**Background**

Glazing contractors set heavy panes inside finished buildings, where a site crane can't go and six people with hand suckers get hurt. They want a mobile vacuum glazing crane: steered by one person on foot, holding the pane by suction and placing it. We would build it to order, about 20 a year. We have a general fabrication, machining, paint and assembly shop. Local suppliers offer casting, forging, laser work, gears, moulding, heat treatment, plating, hydraulics and electronics.

**Goals**

- Carry a 300 kg pane at 3.0 m straight ahead, measured from the axis about which the arm swings.
- Place a 200 kg upright pane at 2.2 m, up to 80° to either side.
- Raise the centre of an upright pane to 4.5 m, straight ahead.
- Not tip below 1.25 times the rated load, in any allowed position on a level floor.
- Turn a pane between portrait and landscape, and shift it 50 mm each way by hand for the last alignment.
- Handle 15 panes on one charge, and recharge overnight from 230 V.
- Let the owner take off the glazing arm without tools, to fit a load hook.

**Constraints**

- It passes a doorway 1.00 m wide and 1.90 m high.
- It weighs at most 1,500 kg, for goods lifts.
- It runs at 24 V with 2.9 kW of motors, like the buyers' other machines, and makes no exhaust.
- Suction holds at least twice the pane's weight. Neither one leak nor a power failure may drop the pane.
- It works in rain and site dust, and on finished floors.
- The selling price is about €60,000. No tooling may need more than a year's sales to repay.

## Design

**Standing up with a pane out to the side**

Two load cases rule the machine. Straight ahead, 300 kg at 3.0 m gives 2.94 kN × 3.0 m = 8.8 kN m about the swing axis, and the arm's own weight brings that to about 12 kN m. To the side, 200 kg hangs at 2.2 m from a machine that must fit a 1.00 m door.

Three wheels suit tight rooms: two rollers in front and one driven, steered wheel behind. Sideways, though, the tipping edge from a front roller to the rear wheel passes only 117 mm from the swing axis. With 1,400 kg on that axis, it would tip at 1,400 × 0.117 / 2.08 = 79 kg. So I need outriggers. Each beam slides out 450 mm by hand and puts its jack's foot 800 mm from the middle, which moves the edge out to 654 mm. The beams lie one above the other, so each has a guide 580 mm long, and 130 mm of beam stays inside at full reach. I estimate 13 kN on a foot. At the guide's mouth that is 13.4 kN × 510 mm = 6.8 kN m, or 167 MPa in a solid 50 × 70 beam of S355. Solid bar also serves as ballast low down.

**Low for the door, high for the swing**

A fixed column is the simple choice, and the arm on it could just lift a pane's centre to 4.5 m. But at door height the turret's cheeks strike the hose fittings on the cabinet lid as they swing. They need 120 mm more, and 1,886 + 120 = 2,006 mm no longer passes the door. So the column becomes a lifting mast with 600 mm of stroke, and the slewing drive sits on top of it.

The mast is a 200 × 200 × 10 tube in a 250 sleeve. Fully raised, its guides are 276 mm apart, so 12 kN m puts 43 kN on each level. Shared by two acetal pucks, that is about 8 MPa. Pad friction of about 13 kN exceeds the 8 kN of weight on the mast, so it won't sink by itself. The 63 mm cylinder must pull it down, and at 22 MPa it pulls 46 kN.

I buy the slewing drive. Twenty M12 bolts hold it to the mast and sixteen hold the turret to it. The sixteen are loaded more, at 4 × 12,000 / (16 × 0.34) = 9 kN each. Its worm holds the arm without a brake. An 80 cm³ motor at 14 MPa gives 178 N m, and 60:1 makes 2 kN m or more after the worm's losses. A pane of 300 kg at 1.9 m on a floor 3 % out of level needs 170 N m, plus the arm's share. The drive's seats are milled after welding, because welding pulls the plates out of flat.

**The arm, joint by joint**

The arm is a boom, a telescope of 1,000 mm, a jib and a tilting head, all worked by cylinders at 22 MPa.

- Boom: a 70 mm bore pushes 85 kN. Its shortest lever, at 60°, is 190 mm, which gives 16 kN m against the 12 needed.
- Telescope: a 40 mm bore pulls 16.8 kN, against under 8 kN of weight and friction. At worst, with the telescope run out, the boom at 45° and the pane at 3.0 m, the 120 × 80 × 6 inner boom sees 2.94 kN × 2.3 m at the outer boom's mouth. That is about 93 MPa, before its own weight.
- Jib: it needs 2.94 kN × 1.38 m, with its own weight 4.9 kN m. A 55 mm bore gives 6.3.
- Tilt: it needs 1.6 kN m. A 50 mm bore through rockers and a link gives 4.
- Travel: 55 N m on a 230 mm wheel is 480 N. Rolling 1,700 kg at 2 % takes about 330 N.

Each cylinder that holds the arm or mast carries a holding valve, so a burst hose doesn't drop it. The boom and jib turn on hardened, chromed pins in bronze bushes.

For the last alignment I weigh another cylinder against a hand screw. The cylinder needs two more hoses across the tilt joint. An M16 screw moves 2 mm a turn, has ±60 mm of travel and holds itself. Index pins lock the swivel and the frame's turn, which has stops at 0, 18 and 90°.

**Holding the glass**

Four 340 mm cups seal on about 320 mm. At 60 kPa each pulls 4.8 kN. On an upright pane with friction of 0.5, four cups hold 9.7 kN, 3.3 times the 2.94 kN load. One circuit would lose everything to one leak. I use two, each with two diagonal cups, a pump, a tank and a bistable valve. One circuit alone still holds 1.6 times the load. The valves stay as they were set when the power fails, and the vacuum supply lies ahead of the emergency stop.

**What twenty a year and the price allow**

A cast turret or head would need patterns that 20 machines hardly repay. So I use S355 plate, cut to outline, and sawn hollow section, welded, then bored or milled only where something bears. Covers are cut and folded S235, pads are turned or milled acetal, and the cup covers are vacuum-formed over one turned tool. One chain tray pattern serves both sides. Cylinders, drive unit, slewing drive, valves and all controls but the valve driver board are bought.

The 2.2 kW pump and 0.7 kW traction motor make up the 2.9 kW. Four 6 V blocks give 24 V and 180 Ah.

**Hoses that follow a telescope**

An energy chain lies on each side of the boom. The near one takes the tilt oil and the vacuum, the far one the jib's oil and a sensor cable. The oil hoses turn into them at 56 mm radius or more, and bear 45. To change to a hook, the owner rests the jib, parts the hand couplings and the sensor plug, and pulls two pins. Oil and vacuum couplings don't fit each other.

**Building and servicing it**

The chassis is welded and painted first. Outriggers, rollers and drive unit follow, then the counterweights, before any of the arm. Next come the hydraulics, mast, electrics and batteries, then the covers, turret, boom, jib and frame. The front cover slides out for the batteries once a plug and two vacuum couplings are parted. The charger's screws lie behind the near jack, so that outrigger has to be pulled out to reach them.

**Against the brief**

Five changes called for below before release aren't in the model yet: it still has the present jib and head linkages, four cups, narrow front rollers, no mechanical interlock and uncovered valve overrides.

- 300 kg at 3.0 m ahead: met for force in the cylinders. The strength and fatigue of the arm's welds have still to be worked out.
- 200 kg upright at 2.2 m to the side: missed below a height of about 3.4 m. Above that the arm gets there, up to 90° to either side, the chart allows 229 kg, and I estimate tipping at about 320 kg, to be tested. Lower down, the folded arm can't bring an upright pane closer than 1,454 + 525 + 467 mm = 2.45 m, with the boom at -15°. There the chart allows only 183 kg. Before release, the jib has to fold further under the boom, and the head tilt up further to match; both linkages and their cylinder forces have to be worked out anew.
- Tipping at 1.25 times the load: not shown until a tipping test confirms my estimates. The chart is meant to keep 1.25, but with the floor weights alone I estimate only 1.22 at 3.0 m and 1.20 at 3.3 m in the worst poses, where the chart allows 260 kg. A lower chart would leave only 300 × 1.22 / 1.25 = 293 kg at 3.0 m. So four more plates of 15 kg stand against the bulkhead, 1.14 m behind the front rollers. At 3.3 m they hold another 60 × 1.14 / 2.37 = 29 kg, which makes (260 × 1.20 + 29) / 260 = 1.31, and at 3.0 m it is 1.33. To the side they raise the estimate from at least 1.28 to at least 1.39.
- Pane centre at 4.5 m: met, 5.1 m with the boom at 60°.
- Doorway: met at 1,886 mm high and 840 mm wide, with the mast down and the boom at -3°. Only 14 mm is left overhead. The cups must be slid in about 150 mm, which brings the frame to about 930 mm.
- Mass: expected to be met. The budget is 1,310 kg; summing the pieces suggests 1,380, with the 60 kg of plates at the rear. I estimate 15 kg for the two cups that wet glass calls for. That makes about 1,400 of the 1,500 kg allowed, so the first machine gets weighed.
- Suction: met on dry glass, at 3.3 times the weight. How long the tanks keep that up without power has to be measured. If wet glass halves the friction, four cups hold an upright 300 kg pane only 1.6 times and one circuit 0.8 times, which misses the target in rain. To be tested. Before release, each circuit needs a third cup, which makes that 2.4 and 1.2 times. It suffices only down to a friction of 2.94 / (3 × 4.8) = 0.20, the low end of what handbooks give for wet surfaces, so the friction has to be measured first. Where the two cups sit on the frame, and how their hoses run, has still to be worked out. The plates at the rear allow for their 15 kg: ahead, (260 × 1.20 + 29 - 15) / 260 = 1.25 is left at 3.3 m, and to the side (50 × 1.28 + 14 - 15) / 50 = 1.26 at 3.8 m. That is bare, so the tipping test has to be repeated with them on, and the chart beyond 3.0 m lowered if it falls short.
- Portrait to landscape, and 50 mm of shift: met, with ±90° and ±60 mm.
- Fifteen panes: 4 minutes of pumping each at 115 A takes 115 of 180 Ah. Driving at 30 A and the vacuum pumps at 4 A come on top, and lead-acid blocks give less at high current. So the charge has to be worked out from their discharge curves, then tested. The 20 A charger refills an empty battery in about 12 hours.
- Arm off without tools: met. The hook itself, and the relay's load chart for it, are still to be designed.
- 24 V, no exhaust: met, as all runs from the battery.
- 2.9 kW: open. The hydraulic pump and traction motors use it up, and the two vacuum pumps add 0.1 kW. The buyer has to say whether those count; if so, the hydraulic pump needs a smaller motor.
- Rain, dust and finished floors: to be tested. Open vent slots would let both into the cabinet, so a hood 30 mm deep covers those of each side, and a filter mat fills its mouth. That leaves the air 28 × 264 = 7,400 mm² a side, against 11,000 mm² of slots, so the heat inside has to be measured. The front rollers are polyurethane, but a jack's 100 mm steel foot presses with 13.4 kN / 7,850 mm² = 1.7 MPa, too much for soft floors. So two plywood boards, 300 × 300 × 30 mm, come with each crane to lay under the feet, and bring that down to about 0.15 MPa. They are loose and aren't in the model. The front rollers press harder still, each with up to about 8 kN on a narrow strip. They have to become wider or double before release, and their pressure measured.
- Price: not costed; suppliers' prices and shop hours have to be added up before release. Welded plate, bought drives and almost no tooling serve it.
- Tooling: met, as one turned tool is small against sales of 20 × €60,000.

One weakness stays open: only the safety relay keeps the boom and turret off the cabinet and slewing motor, and its program has still to be written and tested. Before release, a mechanical interlock has to back the relay up. The valves' manual overrides pass the relay by, so using them needs a trained person. Slewing with the outriggers in, or raising the jacks with the arm out to the side, can tip the crane, so I order the slewing and jack sections without overrides. Those of the other five sections can still run a heavy pane out past the load chart, which tips it too. Before release, they have to go under a locked cover, whose room among the hoses and coil leads has still to be worked out.

design.py (build123d, millimetres) builds the pieces and their assembly, and ends with product, the parts list, where each made piece names the folder of its shop programs. Its other words: bodies: what moves as one, the first standing still; joins: how the copies of a body hold; joints: a tree, each at 0 in the pose drawn; stops: copies that meet at the end of a range; loops: pins that close a linkage; couples: gears, screws, belts and cables; rolls: how it runs on the floor; springs: their two ends; cables: drawn only; order: each copy with the way it comes from, and how far; show: about six seconds of the product at work; along: threaded on before the wire is fixed; carries: the load of its use; yearly: how many are made in a year; spec: the ratings, loads, sizes and flows of such a product; drives: what moves each axis; tools: tool points with their payload; unit: two parts of one bought reducer or screw. Part 1 of 6:

FILE: design.py
"""Mobilev 12MO S180: battery pick-and-carry crane with glazing jib and four-cup vacuum frame."""

from contextlib import contextmanager
from math import acos, asin, atan2, cos, degrees, hypot, radians, sin, tan

from build123d import *

# x runs across the machine, -y is forward, the origin lies on the floor under the slew axis.

# ---------------------------------------------------------------- the pose
MAST_UP, MAST_STROKE = 125, 600
BOOM_ANGLE, BOOM_RANGE = 6.5, (-15, 60)
TELESCOPE_STROKE = 1000
JIB_ANGLE, JIB_RANGE = 24.5, (-40, 45)  # on the boom
TILT_ANGLE, TILT_RANGE = 48, (-42, 58)  # on the jib
SHIFT, SHIFT_END = -55, 60
SWIVEL_END, TURN_END, TURN_STEP = 30, 90, 18

# ---------------------------------------------------------------- chassis
TRACK, LEG_W, LEG_H, LEG_WALL = 365, 60, 100, 6  # TRACK: centre of a leg
LEG_Z, LEG_FRONT, REAR, LEG_CAP_T = 140, -850, 265, 3
LEG_TOP, LEG_IN = LEG_Z + LEG_H / 2, TRACK - LEG_W / 2
CROSS_Y, CROSS_W = -410, 120
AXLE_Y, ROLLER_D, ROLLER_W, ROLLER_CHEEK_T = -930, 150, 50, 6
GUARD_T, GUARD_PATH = 3, [(LEG_FRONT, 192), (-966, 196), (-1019, 131), (-1013, 72)]
FLOOR_Z, FLOOR_T = 95, 15
FLOOR_TOP = FLOOR_Z + FLOOR_T
WELL_Z = 40  # the sleeve reaches down through the floor, for a long guide under the raised mast
WELL_TOP = WELL_Z + FLOOR_T
WALL_T = 15  # bulkhead
WALL_Y = REAR - WALL_T
SLEEVE, SLEEVE_WALL, SLEEVE_TOP = 250, 8, 1024
COLLAR_T, SHELF_Z, SHELF_T = 8, 560, 8
POST_Y, POST_W, POST_T = 105, 40, 6
RIB_X, RIB_T, DOUBLER_T, DOUBLER_TOP = 92, 12, 15, 780
STEER_Y, DECK_Z, DECK_T, DECK_HALF, DECK_END, WHEEL_D = 460, 330, 20, 180, 620, 230
DECK_BOLTS = [(98 * cos(radians(a)), 98 * sin(radians(a))) for a in range(0, 360, 60)]
JACK_X, JACK_Y, JACK_Z, JACK_PAD, JACK_BOLTS = 350, 300, 130, 45, (340, 370, 400)  # JACK_Z: the barrel's lower end
JACK_CLEAR, JACK_STROKE = 70, 100  # off the floor; the rest of the stroke is for uneven ground
RIG_H, RIG_T, RIG_PLAY, RIG_HALF, RIG_STROKE, RAIL_T = 70, 50, 1.5, 290, 450, 12  # outriggers
RIG_GAP, RIG_NECK, RIG_HEAD = 2.5, 25, 35  # an upright's room on both sides of its neck, and its thickness at the neck and at the jack's bolts
RIG_PITCH, RIG_Y = RIG_H + 2 * RIG_PLAY + RAIL_T, REAR + RIG_T + 2 * RIG_PLAY  # RIG_Y: inside of their guide's face
RIG_Z = {s: FLOOR_Z + (RAIL_T + RIG_PITCH) / 2 + k * RIG_PITCH for k, s in enumerate((-1, 1))}
RIG_TOP, JACK_PAD_Z = FLOOR_Z + 2 * RIG_PITCH + RAIL_T, (JACK_BOLTS[0] - 15, JACK_BOLTS[-1] + 15)
RIG_LOCK_X, RIG_STOP_X, RIG_SENSOR = RIG_HALF - 28, 25 - RIG_HALF, (RIG_STROKE - RIG_HALF - 12, 24)  # outward from the middle
TRACK_ROLLER, RIG_ROLLER_X, RIG_GRIP = 19, RIG_HALF + 14, (295, 305)  # each beam rolls out on two track rollers
TILLER_PIVOT, TILLER_ANGLE, TILLER_RANGE = (540, 800), 24.5, (-15, 55)
TILLER_BOLTS = [(x, y) for x in (-48, 48) for y in (-30, 30)]

# ---------------------------------------------------------------- cabinet
CABINET_HALF, CABINET_FRONT, CABINET_TOP, SKIN = 390, -295, 1035, 3
INSIDE, EAVES = CABINET_HALF - SKIN, CABINET_TOP - SKIN
COVER_PATH = [(-CABINET_HALF + SKIN / 2, POST_Y - 1), (-CABINET_HALF + SKIN / 2, CABINET_FRONT + SKIN / 2),
              (CABINET_HALF - SKIN / 2, CABINET_FRONT + SKIN / 2), (CABINET_HALF - SKIN / 2, POST_Y - 1)]
COVER_SCREWS = [(POST_Y - 10, z) for z in (224, 1012)]
PANEL_SCREWS = [(y, z) for y in (POST_Y + 10, REAR - WALL_T / 2) for z in (600, 990)]
PANEL_SEAM = 810
VENT_Y, VENT_L, VENT_Z, VENT_PITCH, VENTS = (-118, 18), 116, 915, 12, 8
RAIN_HOOD, RAIN_HOOD_Z, FILTER_Z, FILTER_T = (30, 134), (885, 1014), 890, 15  # RAIN_HOOD: depth and half the length
LID_SCREWS = [(x, y) for x in (-250, 250) for y in (-110, 70)]
REAR_LID_SCREWS = [(x, y) for x in (-230, 230) for y in (135, 230)]
FRONT_PORTS, REAR_PORTS = [(-155, -265), (-120, -265)], [(s * x, y) for s in (-1, 1) for x in (345, 300) for y in (190, 230)]  # in front, 10 clear of the lowered turret at 3.5 degrees of slew
LID_GLANDS, REAR_GLANDS, HORN_AT = [(105, -215), (-200, -215), (-165, -215)], [(-345, 150), (-300, 150), (300, 150), (345, 150)], (-120, 205)
HOOD_T, HOOD_FOOT, HOOD_TOP, DECK_CORNER = 2, 35, 700, 60  # its skirt keeps toes from the wheel


def stern(out):
    """The outline of the deck, grown by out; its rear corners are cut off."""
    far = [(DECK_HALF + out, REAR), (DECK_HALF + out, DECK_END - DECK_CORNER + out * tan(radians(22.5))), (DECK_HALF - DECK_CORNER + out * tan(radians(22.5)), DECK_END + out)]
    return far + [(-x, y) for x, y in far[::-1]]


HOOD_PATH = stern(HOOD_T / 2)
HOOD_SCREWS = [(y, DECK_Z + DECK_T / 2) for y in (320, 530)]
CHARGER_Y, CHARGER_Z, CHARGER_SCREWS, EARTH_SCREW = 130, (308, 527), [(-352, 440), (-352, 505)], (-290, 520)
CONSOLE_Z, CONSOLE_WINDOW = 930, (160, 40)  # half the window in the bulkhead
CONSOLE = {"Charge meter": (-120, CONSOLE_Z, 52), "Key switch": (-30, CONSOLE_Z, 22), "Stop button": (120, CONSOLE_Z, 22), "Jack switch": (45, CONSOLE_Z, 22)}  # x, z, barrel
CONSOLE_SCREWS = [(x, CONSOLE_Z + z) for x in (-173, 173) for z in (-40, 40)]
WAY_D, JACK_WAY = 60, (300, 604)  # cable and hose holes, each with a bushing
WALL_WAYS = [(-60, 660), (-JACK_WAY[0], JACK_WAY[1]), JACK_WAY]
SHELF_WAYS = {-1: [(-176, 90), (-340, 180)], 1: [(185, -235)]}
SLEEVE_WAY, SLEEVE_WAY_Z, FLOOR_WAY = 32, 73, (0, 190)
MAST_SWITCH_Z, MAST_SWITCH_GAP = 194, 2  # the mast uncovers it at 120 up, where the cheeks clear the lid's fittings

# ---------------------------------------------------------------- inside the cabinet
WEIGHT_T = 40
REAR_WEIGHT, REAR_WEIGHT_X, REAR_WEIGHT_BOLTS = (176, 275), 218, [(-25, 200), (25, 200)]  # behind the batteries; the bolts lie above the outriggers' guide
BAY_X, BAY_Y = 253, -90  # centre of a battery tray
BATTERY = (240, 190, 275)
TRAY_HALF, BATTERY_GAP = 196, 11
TRAY_LIP = 30  # low, so that each battery lifts out sideways
TRAY_PATH = [(-124.5, TRAY_LIP), (-124.5, 1.5), (124.5, 1.5), (124.5, TRAY_LIP)]
TIE_RODS = [(-70, 0), (50, 0)]
FLOOR_BOLTS = [(-70, -110), (40, 110)]
PACK_FEET = [(x, y) for x in (-335, -175) for y in (-150, 20)]
BANK_FEET = [(x, y) for x in (200, 320) for y in (-70, 190)]
PANEL_Y, PANEL_T, PANEL_FIXINGS = -135, 5, [(x, z) for x in (-95, 95) for z in (650, 900)]
PANEL_UNITS = {"Traction controller": (0, 775, 50), "Contactor": (165, 880, 20), "Fuse holder": (255, 895, 25),
               "Fuse block": (250, 830, 25), "Safety relay": (340, 872, 15)}  # x, z, half the screw pitch
BOARD, BOARD_AT, BOARD_HOLES = (180, 100, 1.6), (260, 720), [(x, y) for x in (-85, 85) for y in (-45, 45)]
SECTIONS = [-70 + 44 * k for k in range(7)]  # of the valve bank: lift, slew, mast, jacks, jib, telescope, tilt
CHANNELS = [10.5 * (k - 6.5) for k in range(2 * len(SECTIONS))]  # along the board, one for each coil

# ---------------------------------------------------------------- vacuum box (origin: middle of its back)
BOX_W, BOX_H, BOX_D, BOX_Z, DOOR_D = 400, 320, 190, 600, 18
BOX_FIXINGS = [(x, z) for x in (-170, 170) for z in (-120, 120)]
BACKPLATE_FIXINGS = [(x, z) for x in (-175, 175) for z in (-95, 95)]
BOX_UNITS = {"Reserve tank": (125, 0, 25), "Vacuum pump": (42, 75, 18), "Vacuum filter": (42, -25, 12),
             "Vacuum switch": (42, -85, 12), "Release valve": (42, -125, 12)}  # a pair of each at +-x, z
BOX_CONNECTOR = (0, -108, 8)
DOOR_UNITS = {"Warning lamp": (25, 82, 22), "Vacuum gauge": (-35, -30, 52), "Vacuum on switch": (65, -30, 22),
              "Release switch": (-135, 105, 22), "Door lock": (15, -135, 22)}  # x, z, hole
BOX_GLANDS, COVER_WAYS = [(-5, -140), (25, -140), (165, -90)], [(-8, 120), (8, -60)]

# ---------------------------------------------------------------- mast, slewing drive, turret
MAST, MAST_WALL, MAST_FOOT, FLANGE_Z, FLANGE_T, FLANGE_D = 200, 10, 205, 1317, 20, 410
PAD_PLAY = 0.3  # pucks and the rear guide are faced to this on the tubes as measured, and pads are shimmed; all run greased on bare steel
PAD_T, PAD_W, PAD_H, PAD_X, PAD_Z = (SLEEVE - MAST) / 2 - SLEEVE_WALL - PAD_PLAY, 66, 60, 45, 988
PAD_FRAME, PAD_SCREWS = (206, 84, 12), (-2 * PAD_X, 0, 2 * PAD_X)
PUCK_X, PUCK_Z, DIAPHRAGM_T = 52, 32, 20
MAST_SWITCH_L = (SLEEVE - MAST) / 2 - MAST_SWITCH_GAP
MAST_RAM_BOLTS = [(x, y) for x in (-42, 42) for y in (-42, 42)]
SPACER_T, DRUM_D, DRUM_H, RING_T = 24, 390, 80, 16
DRUM_Z = FLANGE_Z + FLANGE_T + SPACER_T
LOWER_R, UPPER_R, DOWEL = 178, 170, 10
LOWER_DOWELS, UPPER_DOWELS = [[(-r, 0), (r, 0)] for r in (LOWER_R, UPPER_R)]
SPACER_BORE, RING_BORE, SEAT_DEPTH = 300, 230, 2  # flange and turret plate are cut this much thicker, and their seats milled into them after welding
FLANGE_SEAT, TURRET_SEAT = (SPACER_BORE - 1, FLANGE_D + 4), (RING_BORE - 0.2, 376)  # spigot and outside
SEAT_CLAMPS = [(x, y) for x in (-40, 40) for y in (-70, 70)]  # holes to clamp them by; they vent and drain the drive's middle
LOWER_BOLTS = [(LOWER_R * cos(radians(a)), LOWER_R * sin(radians(a))) for a in range(9, 360, 18)]
UPPER_BOLTS = [(UPPER_R * cos(radians(22.5 * k + 11.25)), UPPER_R * sin(radians(22.5 * k + 11.25))) for k in range(16)]
WORM_Y, WORM_Z, MOTOR_X, MOTOR_BOLT = 186, 47, 170, 52
TURRET_Z, TURRET_T = DRUM_Z + DRUM_H + RING_T, 20
FLAG, FLAG_ANGLE, FLAG_GAP = 12, 20, 2  # square bar under the slew switch: its side, its place behind the far side's middle, and the gap
FLAG_R, SLEW_SWITCH_L = (FLANGE_D + FLAG) / 2, TURRET_T + SEAT_DEPTH
FLAG_AT = (FLAG_R * cos(radians(FLAG_ANGLE)), FLAG_R * sin(radians(FLAG_ANGLE)))
CHEEK_X, CHEEK_T, CHEEK_THROAT = 57, 15, -228
BOOM_PIVOT, LIFT_FOOT = (0, 1770), (-275, 1205)  # with the mast down and the boom at -3, the crane is 1885 high
PEG_AT, PEG_L, PENDANT_END = (-5, 1715), 80, (-335, -140, 1265)

# ---------------------------------------------------------------- boom (origin: its pivot)
BOOM_W, BOOM_H, BOOM_WALL, BOOM_Z, BOOM_TAIL, BOOM_MOUTH = 100, 140, 6, 135, 685, -1200
INNER_W, INNER_H, INNER_TAIL, INNER_TIP = 80, 120, 600, -1360
KEEL_X, KEEL_T, KEEL_Z = 41, 8, -55
LIFT_EYE, REST_Y, BOOM_PUCK_Y = (-350, 35), -937, -1155
RAM_X, RAM_Z, RAM_GLAND, RAM_FEET, RAM_BOLT_Z = -102, 35, -1185, (-1120, -520), -5
TRAY_Y, TRAY_L, TRAY_SCREWS = -828, 844, (-360, 0, 360)
CHAIN_TRAY_PATH = [(KEEL_X + KEEL_T + 1.5, KEEL_Z - 3), (KEEL_X + KEEL_T + 1.5, -31.5), (177, -31.5), (177, -6)]
CHAIN_X, CHAIN_W, CHAIN_H, CHAIN_LOOP, CHAIN_R = 151, 42, 42, (-585, 100), 130
CHAIN_FIXED, CHAIN_MOVING, CHAIN_END_Z = (-1140, -1115), (-1355, -1330), 105
ROD_LUG_Y, ROD_LUG_T = -1262, 15
REEL_Y, REEL_WIRE = RAM_FEET[1], (68, 45)  # the length and angle sensor, on the far keel; x and z of its wire
REEL_RANGE = 2000  # 682 of its wire is out with the telescope drawn in, and 1682 at full stroke
HOSE_R = 56  # where the hoses turn round the trays' ends; compact DN6 hose bears 45
HOSE_BRACKET_T, HOSE_BRACKET_W, HOSE_BRACKET_LEGS, HOSE_SLANT = 4, 84, (28, 40, 60), 45
JIB_COUPLERS = [(CHAIN_X + x, 0, 36) for x in (-24, 24)]  # on its last leg
GUIDE_SCREWS = [(x, z) for x in (-20, 20) for z in (-38, 38)]
HEAD_PINS = [(-1335, 27), (-1333, 230)]
ADAPTER_X, ADAPTER_T, JIB_PIVOT, JIB_TRUNNION = 51, 10, (-1465, 150), (-1425, -86)
ADAPTER_WEBS = [((-1398, 258), (-1436, 205)), ((-1452, 82), (-1402, -22))]
ADAPTER_WEB_T, WEB_SCREWS, TRUNNION_BOSS = 16, (0.3, 0.8), 10  # WEB_SCREWS: as parts of a web's length
TRUNNION_END = ADAPTER_X + ADAPTER_T + TRUNNION_BOSS + 0.2

# ---------------------------------------------------------------- jib (origin: its pivot) and tilt linkage
JIB_W, JIB_H, JIB_WALL, JIB_ROOT, JIB_END = 70, 90, 6, 33, -840
JIB_EYE, TILT_FOOT, ROCKER_PIVOT, HEAD_PIVOT = (-235, -103), (-312, -102), (-785, 0), (-915, 0)
LUG_T, ROCKER_X, ROCKER_T, ROCKER_TOP, ROCKER_LOW = 10, 52, 10, (72, 154), (-114, -136)
COUPLERS, COUPLER_Y = [(x, z) for x in (-80, -130) for z in (12, -38)], -170  # oil above, vacuum below
VACUUM_BRACKET, VACUUM_SLANT, VACUUM_PORTS = (-529, -75), 42, [(-115, -38), (-115, 38)]
INCLINOMETER_Y, INCLINOMETER_SCREWS = -450, (-20, 20)

# ---------------------------------------------------------------- head (origin: its pivot)
BRACKET_X, BRACKET_T, GUIDE_Y, GUIDES_Z, SCREW_Z, NUT_SCREWS = 37, 12, -58, (38, 130), -8, (-16, 16)
ROD_D, ROD_BUSH = 30, (34, 42, 2, 16)  # guide rods; their wrapped bushes: outside, flange, its thickness, length
NEAR_THRUST, FAR_THRUST = (20, 35, 10), (12, 26, 9)  # thrust ball bearings 51104 and 51101: bore, outside, height
CARRIAGE_HALF, CARRIAGE_T, CARRIAGE_Y, CARRIAGE_Z = BRACKET_X + BRACKET_T + ROD_BUSH[2] + SHIFT_END, 10, -90, (-38, 160)
SWIVEL_Y, HUB_Z, HOUSING, HOUSING_Y, HOUSING_L = -170, 65, 96, -16, 56  # HOUSING_Y: from the swivel axis
JOURNAL_D, HOUSING_BORE, CUP_SEAT = 40, 68, (74.94, 20)  # the 75 bearing cups are pressed in
NILOS_T = 0.3  # a sealing ring at each end keeps the bearings' grease in
EAR_T, YAW_LUG_T, YAW_GAP, INDEX_R = 12, 15, 3.3, 48
EAR_SCREWS = [(x, y) for x in (-37, 37) for y in (-30, -60)]
FRAME_Y, DISC_D, DISC_T, LOCK_R, LOCK_W = -127, 300, 12, 125, 40  # FRAME_Y: from the swivel axis
HUB_BOLTS = [(60 * cos(radians(a)), 60 * sin(radians(a))) for a in range(0, 360, 60)]

# ---------------------------------------------------------------- vacuum frame (z: toward the pane)
ARM, ARM_WALL, ARM_L, ARM_ANGLE, HUB_W, HUB_H = 50, 4, 698, 31, 120, 190
SLIDER, SLIDER_L, SLIDER_AT, ARM_STOP = 60, 90, 555, 672
BRIDGE_T, BRIDGE_R, BRIDGE_W, CUP_OUT = 6, 10, 50, 47  # CUP_OUT: from the arm to the stem
BRIDGE_FOOT = SLIDER / 2 + BRIDGE_T
BRIDGE_PATH = [(-30, BRIDGE_FOOT), (-30, 70), (30, 70), (30, BRIDGE_FOOT)]
STEM_D, GUIDE_D, GUIDE_Z, GUIDE_L, STEM_BUSH = 20, 32, 14, 60, (23, 15)  # STEM_BUSH: outside, length
CUP_Z, CUP_D, CUP_GIVE, CUP_TILT = 123, 340, 18, 8
BALL_D, BALL_Z, BALL_NECK, BALL_FOOT = 30, 12, 21, -8  # the cup's ball joint, from CUP_Z
STEM_END, GUIDE_TOP, STEM_TOP = GUIDE_Z - 15, GUIDE_Z + GUIDE_L, CUP_Z + BALL_FOOT
SPRING_TOP = STEM_TOP - 4
TEES, TEE_PLATE_T, TEE_SCREWS, TEE_WINDOW, TEE_TAIL = [(0, -13), (0, 13)], 5, [(0, -38), (0, 38)], 50, 20

# ---------------------------------------------------------------- standard parts
PITCH = {3: 0.5, 4: 0.7, 5: 0.8, 6: 1, 8: 1.25, 10: 1.5, 12: 1.75, 16: 2, 20: 2.5}
CLEAR = {3: 3.4, 4: 4.5, 5: 5.5, 6: 6.6, 8: 9, 10: 11, 12: 13.5, 16: 17.5, 20: 22}
FINE_PITCH = {12: 1, 16: 1.5, 20: 1.5, 24: 1.5}
HEXAGON = {6: (10, 4, 5.2), 8: (13, 5.3, 6.8), 10: (16, 6.4, 8.4), 12: (18, 7.5, 10.8), 16: (24, 10, 14.8), 20: (30, 12.5, 18)}  # flats, head, nut
CAP = {3: 5.5, 4: 7, 5: 8.5, 6: 10, 8: 13, 10: 16, 12: 18}
WASHER = {8: (8.4, 24, 2), 10: (10.5, 30, 2.5), 12: (13, 37, 3), 16: (17, 50, 3)}  # DIN 9021
BUSH = {20: (26, 32, 3, 16), 25: (32, 39, 3.5, 20), 30: (38, 46, 4, 25), 40: (50, 60, 5, 32)}  # ISO 4379: outside, flange, its thickness, length
END_SCREW = {20: (8, 20), 25: (10, 20), 30: (12, 25), 40: (16, 30)}  # by the pin's diameter
PORT_D, PORT_PITCH = 13.157, 1.337  # ISO 228 G1/4
PIN_PLAY, PIN_HEAD, SIDE_PLAY, WELD_PLAY, LEAD_IN, BUSH_TIGHT = 0.05, 6, 0.5, 0.1, 0.5, 0.05
CHROME, PIN_FLATS, KEEPER = 0.04, 2, (10, 20, 6)  # chrome on a diameter; a head's flats, over the pin's diameter, and the block against them
PLUNGER_PIN, PLUNGER_THREAD, PLUNGER_PULL = 12, 20, 12
SWIVEL_PIN, SWIVEL_THREAD = 16, 24
PANEL_PLAY, PANEL_KEY = 0.5, (3.2, 13)  # IEC 60947-5-1: the hole over a 22 barrel; its notch's width and reach
SHOULDER_L, SHOULDER_THREAD = 20, 22  # ISO 7379, 20 x M16

# Cylinders, from the barrel's pivot: bore, outside, rod, barrel's two ends, floor of the bore, stroke
LIFT_RAM = (70, 80, 40, 0, 473, 22, 395)  # with the boom at its lowest the piston is 10 off the floor, so the pressure still tells the load
JIB_RAM = (55, 65, 30, -243, 105, -231, 282)
TILT_RAM = (50, 60, 25, 22, 345, 34, 255)
TELESCOPE_RAM = (40, 50, 25, -1075, 0, -1060, TELESCOPE_STROKE)
MAST_RAM = (63, 73, 36, 0, 690, 20, MAST_STROKE)
JACK_RAM = (50, 60, 35, -290, 0, -270, JACK_STROKE)
PISTON, VALVE_PAD, ROD_STUD = 28, 20, 50
SHUT = {"lift": 503, "jib": 152, "tilt": 372}  # pin to pin, drawn in

ADD, CUT = Mode.ADD, Mode.SUBTRACT
X, Y, Z = Vector(1, 0, 0), Vector(0, 1, 0), Vector(0, 0, 1)
BASE = (Align.CENTER, Align.CENTER, Align.MIN)


# ================================================================ features
def block(x0, x1, y0, y1, z0, z1, mode=ADD):
    with Locations(((x0 + x1) / 2, (y0 + y1) / 2, (z0 + z1) / 2)):
        Box(abs(x1 - x0), abs(y1 - y0), abs(z1 - z0), mode=mode)


def rounds(points, along, d, length, mode=ADD):
    with Locations(*[Plane(p, z_dir=along) for p in points]):
        Cylinder(d / 2, length, align=BASE, mode=mode)


def holes(points, along, d, depth):
    rounds(points, along, d, depth, CUT)


def seats(points, along, d, depth):
    """Reamed holes for pins and bushes, with a lead-in at both mouths."""
    r = d / 2
    for p in points:
        turned((0, 0), (r + LEAD_IN, 0), (r, LEAD_IN), (r, depth - LEAD_IN), (r + LEAD_IN, depth), (0, depth), on=Plane(p, z_dir=along), mode=CUT)


def countersunk(points, along, d, depth):
    """Holes for ISO 10642 screws."""
    for p in points:
        turned((0, 0), (1.12 * d, 0), (CLEAR[d] / 2, 1.12 * d - CLEAR[d] / 2), (CLEAR[d] / 2, depth), (0, depth), on=Plane(p, z_dir=along), mode=CUT)


def panel_holes(units, y, t):
    """Holes for switches, lamps and meters in a panel that faces forward; the 22 ones have a notch against turning."""
    for x, z, d in units:
        holes([(x, y, z)], -Y, d + PANEL_PLAY, t)
        if d == 22:
            block(x - PANEL_KEY[0] / 2, x + PANEL_KEY[0] / 2, y - t, y, z, z + PANEL_KEY[1], CUT)


def hexagon(point, along, flats, length, mode=ADD):
    corner = flats / 2 / cos(radians(30))
    plate(contour(*[(corner * cos(radians(a)), corner * sin(radians(a))) for a in range(0, 360, 60)]), length, Plane(point, z_dir=along), mode)


def tapped(points, along, d, depth):
    """Blind threads; the core hole runs three pitches deeper and ends in the drill's point."""
    core, floor = (d - PITCH[d]) / 2, depth + 3 * PITCH[d]
    for p in points:
        turned((0, 0), (d / 2, 0), (d / 2, depth), (core, depth), (core, floor), (0, floor + 0.6 * core), on=Plane(p, z_dir=along), mode=CUT)


def contour(*nodes):
    """The outline of a belt laid anticlockwise round corners (u, v) and circles (u, v, radius); a negative radius is hollow."""
    nodes = [(*n, 0)[:3] for n in nodes]
    runs = []
    for (u0, v0, r0), (u1, v1, r1) in zip(nodes, nodes[1:] + nodes[:1]):
        a = atan2(v1 - v0, u1 - u0) - asin((r1 - r0) / hypot(u1 - u0, v1 - v0))
        runs.append((Vector(u0 + r0 * sin(a), v0 - r0 * cos(a)), Vector(u1 + r1 * sin(a), v1 - r1 * cos(a))))
    edges = []
    for (a, b), (c, _) in zip(runs, runs[1:] + runs[:1]):
        edges.append(Edge.make_line(a, b))
        if (c - b).length > 1e-6:
            edges.append(Edge.make_tangent_arc(b, (b - a).normalized(), c))
    return Face(Wire(edges))


def oblong(u0, u1, v0, v1, r=0):
    return contour((u0 + r, v0 + r, r), (u1 - r, v0 + r, r), (u1 - r, v1 - r, r), (u0 + r, v1 - r, r))


def disc(d):
    return Face(Wire.make_circle(d / 2))


def folded(path, t, r=None):
    """The section of a sheet whose middle follows the path, bent to an inner radius r (one thickness if left out)."""
    path, middle = [Vector(p) for p in path], (r or t) + t / 2
    ways = [(b - a).normalized() for a, b in zip(path, path[1:])]
    left = [Z.cross(w) for w in ways]
    bends = []
    for p, a, b, m, n in zip(path[1:], ways, ways[1:], left, left[1:]):
        hand = 1 if a.cross(b).Z > 0 else -1
        centre = p + (m + n) * (hand * middle / (1 + m.dot(n)))
        bends.append((centre.X, centre.Y, hand * middle))
    edge = lambda k, side: tuple(path[k] + left[k] * (side * t / 2))[:2]
    return contour(edge(0, -1), *[(u, v, q + t / 2) for u, v, q in bends], edge(-1, -1),
                   edge(-1, 1), *[(u, v, t / 2 - q) for u, v, q in bends[::-1]], edge(0, 1))


def plate(outline, t, on=Plane.XY, mode=ADD):
    extrude(on * outline, t, dir=on.z_dir, mode=mode)


def tube(w, h, wall, r, length, on=Plane.XY):
    plate(oblong(-w / 2, w / 2, -h / 2, h / 2, r), length, on)
    plate(oblong(wall - w / 2, w / 2 - wall, wall - h / 2, h / 2 - wall, r - wall), length, on, CUT)


def turned(*profile, on=Plane.XY, mode=ADD):
    """A profile of (radius, height) corners, turned about the plane's normal."""
    section = Face(Wire.make_polygon([on.from_local_coords((r, 0, z)) for r, z in profile]))
    revolve(section, Axis(on.origin, on.z_dir), mode=mode)


def ring(outer, inner, z0, z1, edge=0.0):
    """A turned ring, its four edges broken."""
    a, b = inner / 2, outer / 2
    if edge:
        turned((a + edge, z0), (b - edge, z0), (b, z0 + edge), (b, z1 - edge), (b - edge, z1), (a + edge, z1), (a, z1 - edge), (a, z0 + edge))
    else:
        turned((a, z0), (b, z0), (b, z1), (a, z1))


def across(points, x=0):
    """(y, z) places on a side plate."""
    return [(x, y, z) for y, z in points]


def upright(points, y=0):
    """(x, z) places on a plate that faces forward."""
    return [(x, y, z) for x, z in points]


def level(points, z=0, about=(0, 0)):
    """(x, y) places on a level plate."""
    return [(x + about[0], y + about[1], z) for x, y in points]


def swung(point, angle):
    """A (y, z) place, raised about the origin."""
    a = radians(angle)
    return Vector(0, point[0] * cos(a) + point[1] * sin(a), point[1] * cos(a) - point[0] * sin(a))


LINK_L = (swung(ROCKER_PIVOT, 0) + swung(ROCKER_TOP, 0) - swung(HEAD_PIVOT, 0) - swung((GUIDE_Y, GUIDES_Z[1]), TILT_ANGLE)).length
SIDE, FRONT = Plane.YZ, Plane.XZ  # side plates grow toward +x, front plates toward -y


# ================================================================ chassis
def make_leg():
    with BuildPart() as leg:
        tube(LEG_W, LEG_H, LEG_WALL, 8, REAR - LEG_CAP_T - LEG_FRONT, FRONT)
    return leg.part


def make_leg_cap():
    with BuildPart() as cap:
        plate(oblong(2 - LEG_W / 2, LEG_W / 2 - 2, 2 - LEG_H / 2, LEG_H / 2 - 2, 6), LEG_CAP_T, FRONT)
    return cap.part


def make_cross_tube():
    with BuildPart() as cross:
        tube(CROSS_W, LEG_H, LEG_WALL, 8, 2 * LEG_IN, SIDE)
    return cross.part


def make_roller_cheek():
    with BuildPart() as cheek:
        plate(contour((-1022, 131), (-1015, 66), (-940, 46), (-900, 50), (-830, 100), (-830, 180), (-850, 198), (-968, 201)), ROLLER_CHEEK_T, SIDE)
        seats(across([(AXLE_Y, ROLLER_D / 2)]), X, 20, ROLLER_CHEEK_T)
    return cheek.part


def make_roller_guard():
    with BuildPart() as guard:
        plate(folded(GUARD_PATH, GUARD_T), LEG_W, SIDE)
    return guard.part


def make_floor():
    with BuildPart() as floor:
        plate(oblong(-LEG_IN, LEG_IN, CROSS_Y + CROSS_W / 2, WALL_Y), FLOOR_T)
        half = (SLEEVE + WELD_PLAY) / 2
        plate(oblong(-half, half, -half, half, 16), FLOOR_T, mode=CUT)
        holes(level([FLOOR_WAY]), Z, WAY_D, FLOOR_T)
        holes([(s * (BAY_X + x), BAY_Y + s * y, 0) for s in (-1, 1) for x, y in FLOOR_BOLTS + TIE_RODS], Z, CLEAR[12], FLOOR_T)
    return floor.part


def make_well_plate():
    """Closes the sleeve's foot and carries the mast cylinder."""
    half = SLEEVE / 2 - 2
    with BuildPart() as well:
        plate(oblong(-half, half, -half, half, 14), FLOOR_T)
        holes(level(MAST_RAM_BOLTS), Z, CLEAR[10], FLOOR_T)
    return well.part


def make_bulkhead():
    with BuildPart() as wall:
        plate(contour((-LEG_IN, FLOOR_Z), (LEG_IN, FLOOR_Z), (LEG_IN, LEG_TOP), (INSIDE, LEG_TOP), (INSIDE, EAVES), (-INSIDE, EAVES),
                      (-INSIDE, LEG_TOP), (-LEG_IN, LEG_TOP)), WALL_T, FRONT)
        for s in (-1, 1):
            tapped([(s * INSIDE, -WALL_T / 2, z) for y, z in PANEL_SCREWS if y > WALL_Y], -s * X, 6, 12)
        holes(upright(CHARGER_SCREWS), -Y, CLEAR[6], WALL_T)
        holes(upright([EARTH_SCREW]), -Y, 6, WALL_T)
        holes(upright([(s * REAR_WEIGHT_X + x, FLOOR_TOP + z) for s in (-1, 1) for x, z in REAR_WEIGHT_BOLTS]), -Y, 12, WALL_T)
        holes(upright(WALL_WAYS), -Y, WAY_D, WALL_T)
        w, h = CONSOLE_WINDOW
        plate(oblong(-w, w, CONSOLE_Z - h, CONSOLE_Z + h, 10), WALL_T, FRONT, CUT)
        holes(upright(CONSOLE_SCREWS), -Y, 6, WALL_T)
    return wall.part


def make_console():
    w, h = CONSOLE_WINDOW[0] + 25, CONSOLE_WINDOW[1] + 15
    with BuildPart() as console:
        plate(oblong(-w, w, CONSOLE_Z - h, CONSOLE_Z + h, 8), SKIN, FRONT)
        panel_holes(CONSOLE.values(), 0, SKIN)
        holes(upright(CONSOLE_SCREWS), -Y, CLEAR[6], SKIN)
    return console.part


def around(points, half):
    """Each of a square tube's four faces, as its inward direction and the (sideways, height) places on it."""
    return [(-n, [n * half + Z.cross(n) * u + Z * z for u, z in points]) for n in (X, Y, -X, -Y)]


def make_sleeve():
    with BuildPart() as sleeve:
        tube(SLEEVE, SLEEVE, SLEEVE_WALL, 16, SLEEVE_TOP - WELL_TOP)
        for way, points in around([(u, PAD_Z - WELL_TOP) for u in PAD_SCREWS], SLEEVE / 2):
            holes(points, way, CLEAR[10], SLEEVE_WALL)
        holes([(x, -SLEEVE / 2, z - WELL_TOP) for x, z in PANEL_FIXINGS], Y, 8, SLEEVE_WALL)
        holes([(0, SLEEVE / 2, SLEEVE_WAY_Z - WELL_TOP)], -Y, SLEEVE_WAY, SLEEVE_WALL)  # hoses of the mast cylinder
        holes([(0, -SLEEVE / 2, MAST_SWITCH_Z - WELL_TOP)], Y, 12, SLEEVE_WALL)
    return sleeve.part


def make_front_rib():
    with BuildPart() as rib:
        plate(contour((CROSS_Y + CROSS_W / 2, FLOOR_TOP), (-SLEEVE / 2, FLOOR_TOP), (-SLEEVE / 2, SHELF_Z), (-150, SHELF_Z), (-285, 180),
                      (CROSS_Y + CROSS_W / 2, 180)), RIB_T, SIDE)
    return rib.part


def make_rear_rib():
    with BuildPart() as rib:
        plate(oblong(SLEEVE / 2, WALL_Y, FLOOR_TOP, SHELF_Z), RIB_T, SIDE)
    return rib.part


def make_doubler():
    """Behind and on both sides, above the ribs and shelves, it takes the thrust of the raised mast's pucks off the sleeve's wall."""
    with BuildPart() as doubler:
        plate(oblong(20 - SLEEVE / 2, SLEEVE / 2 - 20, SHELF_Z + SHELF_T, DOUBLER_TOP, 10), DOUBLER_T, FRONT)
    return doubler.part


def make_outrigger_rail():
    with BuildPart() as rail:
        plate(oblong(-RIG_HALF, RIG_HALF, REAR, RIG_Y), RAIL_T)
    return rail.part


def mouth_roller(s):
    """x and z of the track roller under a beam, just outside its guide."""
    return s * RIG_ROLLER_X, RIG_Z[s] - (RIG_H + TRACK_ROLLER) / 2


def make_outrigger_face():
    """Closes both outriggers' guides. A roller on each beam's tail runs under the upper edge of its slot, whose ends stop it; the ears carry the other two.
    The rollers bear only the beam's weight: a jack's thrust lifts the beam off them and onto the rails."""
    rim, r = 12, TRACK_ROLLER / 2
    ear = RIG_ROLLER_X + rim
    near, far = mouth_roller(-1)[1], mouth_roller(1)[1]
    with BuildPart() as face:
        plate(contour((-ear, near - rim), (-RIG_HALF, near - rim), (rim - RIG_HALF, FLOOR_Z), (RIG_HALF, FLOOR_Z), (RIG_HALF, far - rim), (ear, far - rim), (ear, far + rim),
                      (RIG_HALF, far + rim), (RIG_HALF, RIG_TOP), (-RIG_HALF, RIG_TOP), (-RIG_HALF, near + rim), (-ear, near + rim)), YAW_LUG_T, FRONT)
        for s, z in RIG_Z.items():
            plate(oblong(*sorted((s * (RIG_STOP_X - r), s * (RIG_STOP_X + RIG_STROKE + r))), z - r - 2 * RIG_PLAY, z + r, 4), YAW_LUG_T, FRONT, CUT)
        holes(upright(map(mouth_roller, RIG_Z)), -Y, 8, YAW_LUG_T)
        holes([(s * RIG_LOCK_X, 0, z) for s, z in RIG_Z.items()], -Y, PLUNGER_THREAD, YAW_LUG_T)
        holes([(s * RIG_SENSOR[0], 0, z + RIG_SENSOR[1]) for s, z in RIG_Z.items()], -Y, 12, YAW_LUG_T)
    return face.part


def make_outrigger(s):
    """A solid beam, which is ballast too, with an upright for its jack. The upright's neck stands close to the barrel, which leaves the most length for beams and guide;
    above the guide it is cranked inward, to the jack's pad."""
    low, high, top = RIG_Z[s] - RIG_H / 2, RIG_Z[s] + RIG_H / 2, JACK_PAD_Z[1] + 3
    neck, seat, crank = RIG_HALF + RIG_GAP, JACK_X - JACK_PAD, 20
    end, back, knee, shoulder = neck + RIG_NECK, seat - RIG_HEAD, RIG_TOP + RIG_GAP, JACK_PAD_Z[0] - RIG_GAP
    corners = [(-RIG_HALF, low), (end, low), (end, shoulder - crank), (seat, shoulder), (seat, top), (back, top), (back, knee + crank), (neck, knee), (neck, high), (-RIG_HALF, high)]
    with BuildPart() as beam:
        plate(contour(*[(s * x, z) for x, z in corners][::s]), RIG_T, FRONT)
        holes([(s * x, 0, RIG_Z[s]) for x in (RIG_LOCK_X, RIG_LOCK_X - RIG_STROKE)], -Y, PLUNGER_PIN + 4, RIG_T)
        tapped([(s * RIG_STOP_X, 0, RIG_Z[s])], -Y, 8, 22)
        tapped([(s * RIG_GRIP[0], 0, RIG_GRIP[1])], -Y, 10, 17)
        holes([(s * seat, JACK_Y - RIG_Y + RIG_PLAY, z) for z in JACK_BOLTS], -s * X, CLEAR[12], RIG_HEAD)
    return beam.part


def shelf_outline(s):
    corners = [(SLEEVE / 2, -285), (INSIDE - POST_T, -285), (INSIDE - POST_T, WALL_Y), (SLEEVE / 2, WALL_Y)]
    return contour(*[(s * x, y) for x, y in corners][::s])


def make_pump_shelf():
    with BuildPart() as shelf:
        plate(shelf_outline(-1), SHELF_T)
        holes(level(PACK_FEET), Z, CLEAR[8], SHELF_T)
        holes(level(SHELF_WAYS[-1]), Z, WAY_D, SHELF_T)  # battery and charger leads
    return shelf.part


def make_valve_shelf():
    with BuildPart() as shelf:
        plate(shelf_outline(1), SHELF_T)
        holes(level(BANK_FEET), Z, CLEAR[8], SHELF_T)
        holes(level(SHELF_WAYS[1]), Z, WAY_D, SHELF_T)  # battery leads
    return shelf.part


def make_post():
    with BuildPart() as post:
        plate(oblong(POST_Y - POST_W / 2, POST_Y + POST_W / 2, LEG_TOP, SLEEVE_TOP), POST_T, SIDE)
        holes(across(COVER_SCREWS + [p for p in PANEL_SCREWS if p[0] < WALL_Y]), X, 6, POST_T)
    return post.part


def make_collar():
    mouth = SLEEVE / 2 - SLEEVE_WALL + 2
    with BuildPart() as collar:
        plate(contour((-275, -185), (275, -185), (INSIDE, 60), (INSIDE, 130), (260, 130), (260, WALL_Y), (-260, WALL_Y), (-260, 130),
                      (-INSIDE, 130), (-INSIDE, 60)), COLLAR_T)
        plate(oblong(-mouth, mouth, -mouth, mouth, 6), COLLAR_T, mode=CUT)
        holes(level(LID_SCREWS + REAR_LID_SCREWS), Z, 6, COLLAR_T)
        holes(level([HORN_AT]), Z, 70, COLLAR_T)
    return collar.part


def make_deck():
    with BuildPart() as deck:
        plate(contour(*stern(0)), DECK_T)
        fillet(deck.edges().filter_by(Axis.Z).sort_by(Axis.Y)[2:], 10)
        holes([(0, STEER_Y, 0)], Z, 156, DECK_T)
        holes(level(DECK_BOLTS, about=(0, STEER_Y)), Z, CLEAR[10], DECK_T)
        for s in (-1, 1):
            tapped([(s * DECK_HALF, y, z - DECK_Z) for y, z in HOOD_SCREWS], -s * X, 6, 12)
    return deck.part


def make_deck_rib():
    with BuildPart() as rib:
        plate(contour((REAR, 0), (DECK_END - DECK_CORNER, 0), (DECK_END - DECK_CORNER, 25), (REAR + 25, 240), (REAR, 240)), RIB_T, SIDE)
    return rib.part


def make_floor_weight():
    with BuildPart() as weight:
        plate(oblong(-100, 70, -128, 128, 10), WEIGHT_T)
        holes(level(FLOOR_BOLTS), Z, 12, WEIGHT_T)
        holes(level([(x, -y) for x, y in FLOOR_BOLTS] + TIE_RODS), Z, CLEAR[12], WEIGHT_T)  # turned over, it lets the bolts pass
    return weight.part


def make_rear_weight():
    w, h = REAR_WEIGHT
    with BuildPart() as weight:
        plate(oblong(-w / 2, w / 2, 0, h), WEIGHT_T, FRONT)
        holes(upright(REAR_WEIGHT_BOLTS), -Y, CLEAR[12], WEIGHT_T)
    return weight.part


def make_battery_tray():
    with BuildPart() as tray:
        plate(folded(TRAY_PATH, SKIN), 2 * TRAY_HALF, FRONT.offset(-TRAY_HALF))
        holes(level(TIE_RODS), Z, CLEAR[10], SKIN)
    return tray.part


def make_tray_end():
    with BuildPart() as end:
        plate(oblong(-100, 100, 0, TRAY_LIP, 2), SKIN, FRONT)
    return end.part


def make_battery_bar():
    with BuildPart() as bar:
        plate(oblong(-110, 90, -25, 25, 5), 12)
        holes(level(TIE_RODS), Z, CLEAR[10], 12)
    return bar.part


def make_spacer_tube(outer, inner, length):
    with BuildPart() as spacer:
        ring(outer, inner, 0, length, 0.3)
    return spacer.part


# ================================================================ cabinet
def make_cover():
    with BuildPart() as cover:
        plate(folded(COVER_PATH, SKIN), EAVES - LEG_TOP, Plane.XY.offset(LEG_TOP))
        with BuildSketch(SIDE):
            with Locations(*[(y, VENT_Z + k * VENT_PITCH) for y in VENT_Y for k in range(VENTS)]):
                SlotOverall(VENT_L, 6)
        extrude(amount=CABINET_HALF, both=True, mode=CUT)
        with BuildSketch(SIDE):
            with Locations((-220, 736)):
                SlotOverall(70, 22, rotation=90)  # oil level
        extrude(amount=-CABINET_HALF, mode=CUT)
        holes(across(COVER_SCREWS, -CABINET_HALF), X, CLEAR[6], 2 * CABINET_HALF)
        holes([(x, CABINET_FRONT, BOX_Z + z) for x, z in BOX_FIXINGS], Y, CLEAR[8], SKIN)
        holes([(x, CABINET_FRONT, BOX_Z + z) for x, z in COVER_WAYS], Y, 30, SKIN)
    return cover.part


def rain_room(inset=0):
    """The plan of a rain hood, from the cover's skin outward."""
    (deep, half), r = RAIN_HOOD, 2 * HOOD_T
    return contour((0, inset - half), (deep - r, r - half, r - inset), (deep - r, half - r, r - inset), (0, half - inset))


def make_rain_hood():
    """Folded round three sides, with its top welded in; it is open below."""
    height = RAIN_HOOD_Z[1] - RAIN_HOOD_Z[0]
    with BuildPart() as hood:
        plate(rain_room(), height)
        plate(rain_room(HOOD_T), height - HOOD_T, mode=CUT)
    return hood.part


def make_filter_mat():
    """Stuck into the hood's mouth by its edge; a clogged one is pulled out downward and replaced."""
    with BuildPart() as mat:
        plate(rain_room(HOOD_T), FILTER_T)
    return mat.part


def make_side_panel(low=LEG_TOP, high=PANEL_SEAM - 1):
    with BuildPart() as panel:
        plate(oblong(POST_Y + 1, REAR, low, high), SKIN, SIDE)
        holes(across([(y, z) for y, z in PANEL_SCREWS if low < z < high]), X, CLEAR[6], SKIN)
    return panel.part


def make_upper_panel():
    return make_side_panel(PANEL_SEAM + 1, EAVES)


def make_charger_panel():
    with BuildPart() as panel:
        add(make_side_panel())
        block(0, SKIN, CHARGER_Y - 5, REAR, 253, 553, CUT)
    return panel.part


def make_lid():
    gap = MAST / 2 + 4
    with BuildPart() as lid:
        plate(contour((6 - CABINET_HALF, CABINET_FRONT + 6, 6), (CABINET_HALF - 6, CABINET_FRONT + 6, 6), (CABINET_HALF, POST_Y - 1), (gap, POST_Y - 1),
                      (gap, -gap), (-gap, -gap), (-gap, POST_Y - 1), (-CABINET_HALF, POST_Y - 1)), SKIN)
        holes(level(LID_SCREWS), Z, CLEAR[6], SKIN)
        holes(level(FRONT_PORTS + LID_GLANDS), Z, 16.5, SKIN)
    return lid.part


def make_rear_lid():
    with BuildPart() as lid:
        plate(oblong(-CABINET_HALF, CABINET_HALF, POST_Y + 1, REAR), SKIN)
        holes(level(REAR_LID_SCREWS), Z, CLEAR[6], SKIN)
        holes(level(REAR_PORTS + REAR_GLANDS + [HORN_AT]), Z, 16.5, SKIN)
    return lid.part


def make_hood():
    with BuildPart() as hood:
        plate(folded(HOOD_PATH, HOOD_T), HOOD_TOP - HOOD_FOOT, Plane.XY.offset(HOOD_FOOT))
        holes(across(HOOD_SCREWS, -DECK_HALF - HOOD_T), X, CLEAR[6], 2 * (DECK_HALF + HOOD_T))
        block(-RIG_HALF, RIG_HALF, REAR, RIG_Y + YAW_LUG_T + 2, HOOD_FOOT, DECK_Z - 10, CUT)  # outriggers
    return hood.part


def make_hood_top():
    with BuildPart() as top:
        plate(contour((-85, REAR), (0, STEER_Y, -85), (85, REAR), *stern(HOOD_T)), HOOD_T)
    return top.part


def unit_screws(x, z, half):
    return [(x - half, z), (x + half, z)]


def make_switch_panel():
    with BuildPart() as panel:
        plate(oblong(-115, 378, 625, 935, 8), PANEL_T, FRONT)
        holes(upright(PANEL_FIXINGS), -Y, CLEAR[8], PANEL_T)
        holes(upright([p for unit in PANEL_UNITS.values() for p in unit_screws(*unit)]), -Y, CLEAR[5], PANEL_T)
        holes([(BOARD_AT[0] + x, 0, BOARD_AT[1] + y) for x, y in BOARD_HOLES], -Y, 3, PANEL_T)
    return panel.part


def make_valve_board():
    with BuildPart() as board:
        plate(oblong(-BOARD[0] / 2, BOARD[0] / 2, -BOARD[1] / 2, BOARD[1] / 2), BOARD[2])
        holes(level(BOARD_HOLES), Z, 3.2, BOARD[2])
    return board.part


def make_backplate():
    with BuildPart() as back:
        plate(oblong(-187, 187, -147, 147, 8), SKIN, FRONT)
        holes(upright(BACKPLATE_FIXINGS), -Y, CLEAR[6], SKIN)
        holes(upright([p for x, z, half in BOX_UNITS.values() for s in (-1, 1) for p in unit_screws(s * x, z, half)]), -Y, CLEAR[5], SKIN)
        holes(upright(unit_screws(*BOX_CONNECTOR)), -Y, CLEAR[5], SKIN)
        holes(upright(COVER_WAYS), -Y, 30, SKIN)
    return back.part


# ================================================================ mast and turret
def make_mast():
    with BuildPart() as mast:
        tube(MAST, MAST, MAST_WALL, 16, FLANGE_Z - MAST_FOOT)
        for way, points in around([(-PUCK_X, PUCK_Z), (PUCK_X, PUCK_Z)], MAST / 2):
            holes(points, way, 30, MAST_WALL)
    return mast.part

def make_diaphragm():
    """Backs the mast's wall behind its pucks."""
    half = MAST / 2 - MAST_WALL - WELD_PLAY / 2
    with BuildPart() as diaphragm:
        plate(oblong(-half, half, -half, half, 10), DIAPHRAGM_T)
        holes([(0, 0, 0)], Z, MAST_RAM[1] + 10, DIAPHRAGM_T)
    return diaphragm.part


def ring_seat(seat, z):
    inner, outer = [d / 2 for d in seat]
    turned((inner, z), (outer, z), (outer, z + SEAT_DEPTH), (inner, z + SEAT_DEPTH), mode=CUT)


def make_mast_flange():
    """The seat of the slewing drive is milled round a spigot."""
    with BuildPart() as flange:
        plate(disc(FLANGE_D), FLANGE_T + SEAT_DEPTH)
        ring_seat(FLANGE_SEAT, FLANGE_T)
        holes(level(SEAT_CLAMPS), Z, CLEAR[6], FLANGE_T + SEAT_DEPTH)
        holes(level(LOWER_BOLTS), Z, CLEAR[12], FLANGE_T)
        holes(level(LOWER_DOWELS), Z, DOWEL, FLANGE_T)
        holes([(0, 0, 0)], Z, CLEAR[20], FLANGE_T + SEAT_DEPTH)
    return flange.part


def make_slew_flag():
    """Welded to the flange's rim once the seat is milled. The slew switch sees its end only with the boom straight ahead: within about 1.5 degrees, and 3.5 at the most."""
    with BuildPart() as flag:
        Box(FLAG, FLAG, TURRET_Z - SEAT_DEPTH - FLAG_GAP - FLANGE_Z, align=BASE)
    return flag.part


def make_ring_spacer():
    with BuildPart() as spacer:
        ring(DRUM_D + 10, SPACER_BORE, 0, SPACER_T)
        holes(level(LOWER_BOLTS), Z, CLEAR[12], SPACER_T)
        holes(level(LOWER_DOWELS), Z, DOWEL + 0.5, SPACER_T)
    return spacer.part


def make_puck(d, t, spigot):
    """A round wear pad; its spigot is 0.09 tight in a reamed 30 hole, and the tube that it runs on keeps it there."""
    with BuildPart() as puck:
        turned((0, -spigot), (14.5, -spigot), (15.045, 0.8 - spigot), (15.045, 0), (d / 2, 0), (d / 2, t - 1), (d / 2 - 1, t), (0, t))
    return puck.part


def make_mast_pad():
    with BuildPart() as pad:
        plate(oblong(-PAD_W / 2, PAD_W / 2, -PAD_H / 2, PAD_H / 2, 6), PAD_T)
    return pad.part


def make_pad_frame():
    """Screwed to the sleeve's wall; two pads lie in its windows, whose edges take their drag both ways."""
    (w, h, t), half, high = PAD_FRAME, PAD_W / 2 + 0.2, PAD_H / 2 + 0.2
    with BuildPart() as frame:
        plate(oblong(-w / 2, w / 2, -h / 2, h / 2, 6), t)
        for x in (-PAD_X, PAD_X):
            plate(oblong(x - half, x + half, -high, high, 6), t, mode=CUT)
        holes([(u, 0, 0) for u in PAD_SCREWS], Z, 10, t)
    return frame.part


def make_turret_plate():
    """The seat of the slewing ring is milled into its underside. An ear on its rim carries the slew switch."""
    slot = CHEEK_X + CHEEK_T
    with BuildPart() as turret:
        plate(contour((0, 0, FLANGE_D / 2), (-slot - 18, -348), (-slot, -348), (-slot, CHEEK_THROAT), (-CHEEK_X + 5, CHEEK_THROAT), (-CHEEK_X + 12, -190),
                      (CHEEK_X - 12, -190), (CHEEK_X - 5, CHEEK_THROAT), (slot, CHEEK_THROAT), (slot, -348), (slot + 18, -348)), TURRET_T + SEAT_DEPTH, Plane.XY.offset(-SEAT_DEPTH))
        plate(contour((0, 0, FLANGE_D / 4), (*FLAG_AT, 18)), TURRET_T + SEAT_DEPTH, Plane.XY.offset(-SEAT_DEPTH))
        holes(level([FLAG_AT], -SEAT_DEPTH), Z, 12, TURRET_T + SEAT_DEPTH)
        ring_seat(TURRET_SEAT, -SEAT_DEPTH)
        holes(level(SEAT_CLAMPS, -SEAT_DEPTH), Z, CLEAR[6], TURRET_T + SEAT_DEPTH)
        holes(level(UPPER_BOLTS), Z, CLEAR[12], TURRET_T)
        holes(level(UPPER_DOWELS), Z, DOWEL, TURRET_T)
    return turret.part


def make_cheek():
    seat = TURRET_Z + TURRET_T
    with BuildPart() as cheek:
        plate(contour((*BOOM_PIVOT, 42), (-85, 1752), (-50, 1410, 340), (*LIFT_FOOT, 40), (CHEEK_THROAT, seat), (115, seat)), CHEEK_T, SIDE)
        seats(across([BOOM_PIVOT]), X, 40, CHEEK_T)
        seats(across([LIFT_FOOT]), X, 30, CHEEK_T)
        holes(across([PEG_AT]), X, 10, CHEEK_T)
    return cheek.part


def make_cheek_web():
    with BuildPart() as web:
        plate(oblong(-CHEEK_X, CHEEK_X, 0, 180), 12, FRONT)
    return web.part


def make_pendant_peg():
    with BuildPart() as peg:
        turned((0, -14), (4, -14), (5, -13), (5, -3), (3.9, -3), (3.9, 0), (9, 0), (9, 6), (6, 6), (6, PEG_L - 6), (9, PEG_L - 6), (9, PEG_L - 1), (8, PEG_L), (0, PEG_L))
        holes([(-6, 0, PEG_L - 30)], X, 4, 12)  # for a tommy bar
    return peg.part


# ================================================================ pivots
def make_pin(d, length, under=PIN_PLAY, stock=0):
    """A headed pin, held by a washer and a screw in its end; the washer seats on the pin, so that the fork isn't squeezed. Stock is left on its shank for grinding."""
    r, (screw, reach), over = (d - under) / 2, END_SCREW[d], stock / 2
    with BuildPart() as pin:
        turned((0, -PIN_HEAD), (d / 2 + 3, -PIN_HEAD), (d / 2 + 4, 1 - PIN_HEAD), (d / 2 + 4, 0), (r + over, 0), (r + over, length - 1 - over), (r - 1, length), (0, length))
        tapped([(0, 0, length)], -Z, screw, reach + 2)
    return pin.part


def make_pivot_pin(d, length):
    """Hardened, ground under size for its chrome, and with two flats on its head: one lies against a keeper."""
    with BuildPart() as pin:
        add(make_pin(d, length, PIN_PLAY + CHROME))
        for s in (-1, 1):
            block(s * (d + PIN_FLATS) / 2, s * d, -d, d, -PIN_HEAD, 0, CUT)
    return pin.part


def make_pin_keeper():
    with BuildPart() as keeper:
        Box(*KEEPER)
    return keeper.part


def make_tool_pin():
    """Pulled by hand to change the jib for the hook."""
    r, length = (25 - 0.1) / 2, 2 * (ADAPTER_X + ADAPTER_T)
    with BuildPart() as pin:
        turned((0, -PIN_HEAD), (16, -PIN_HEAD), (17, 1 - PIN_HEAD), (17, 0), (r, 0), (r, length + 13), (r - 3, length + 16), (0, length + 16))
        holes([(-15, 0, length + 3.5)], X, 6.2, 30)
    return pin.part
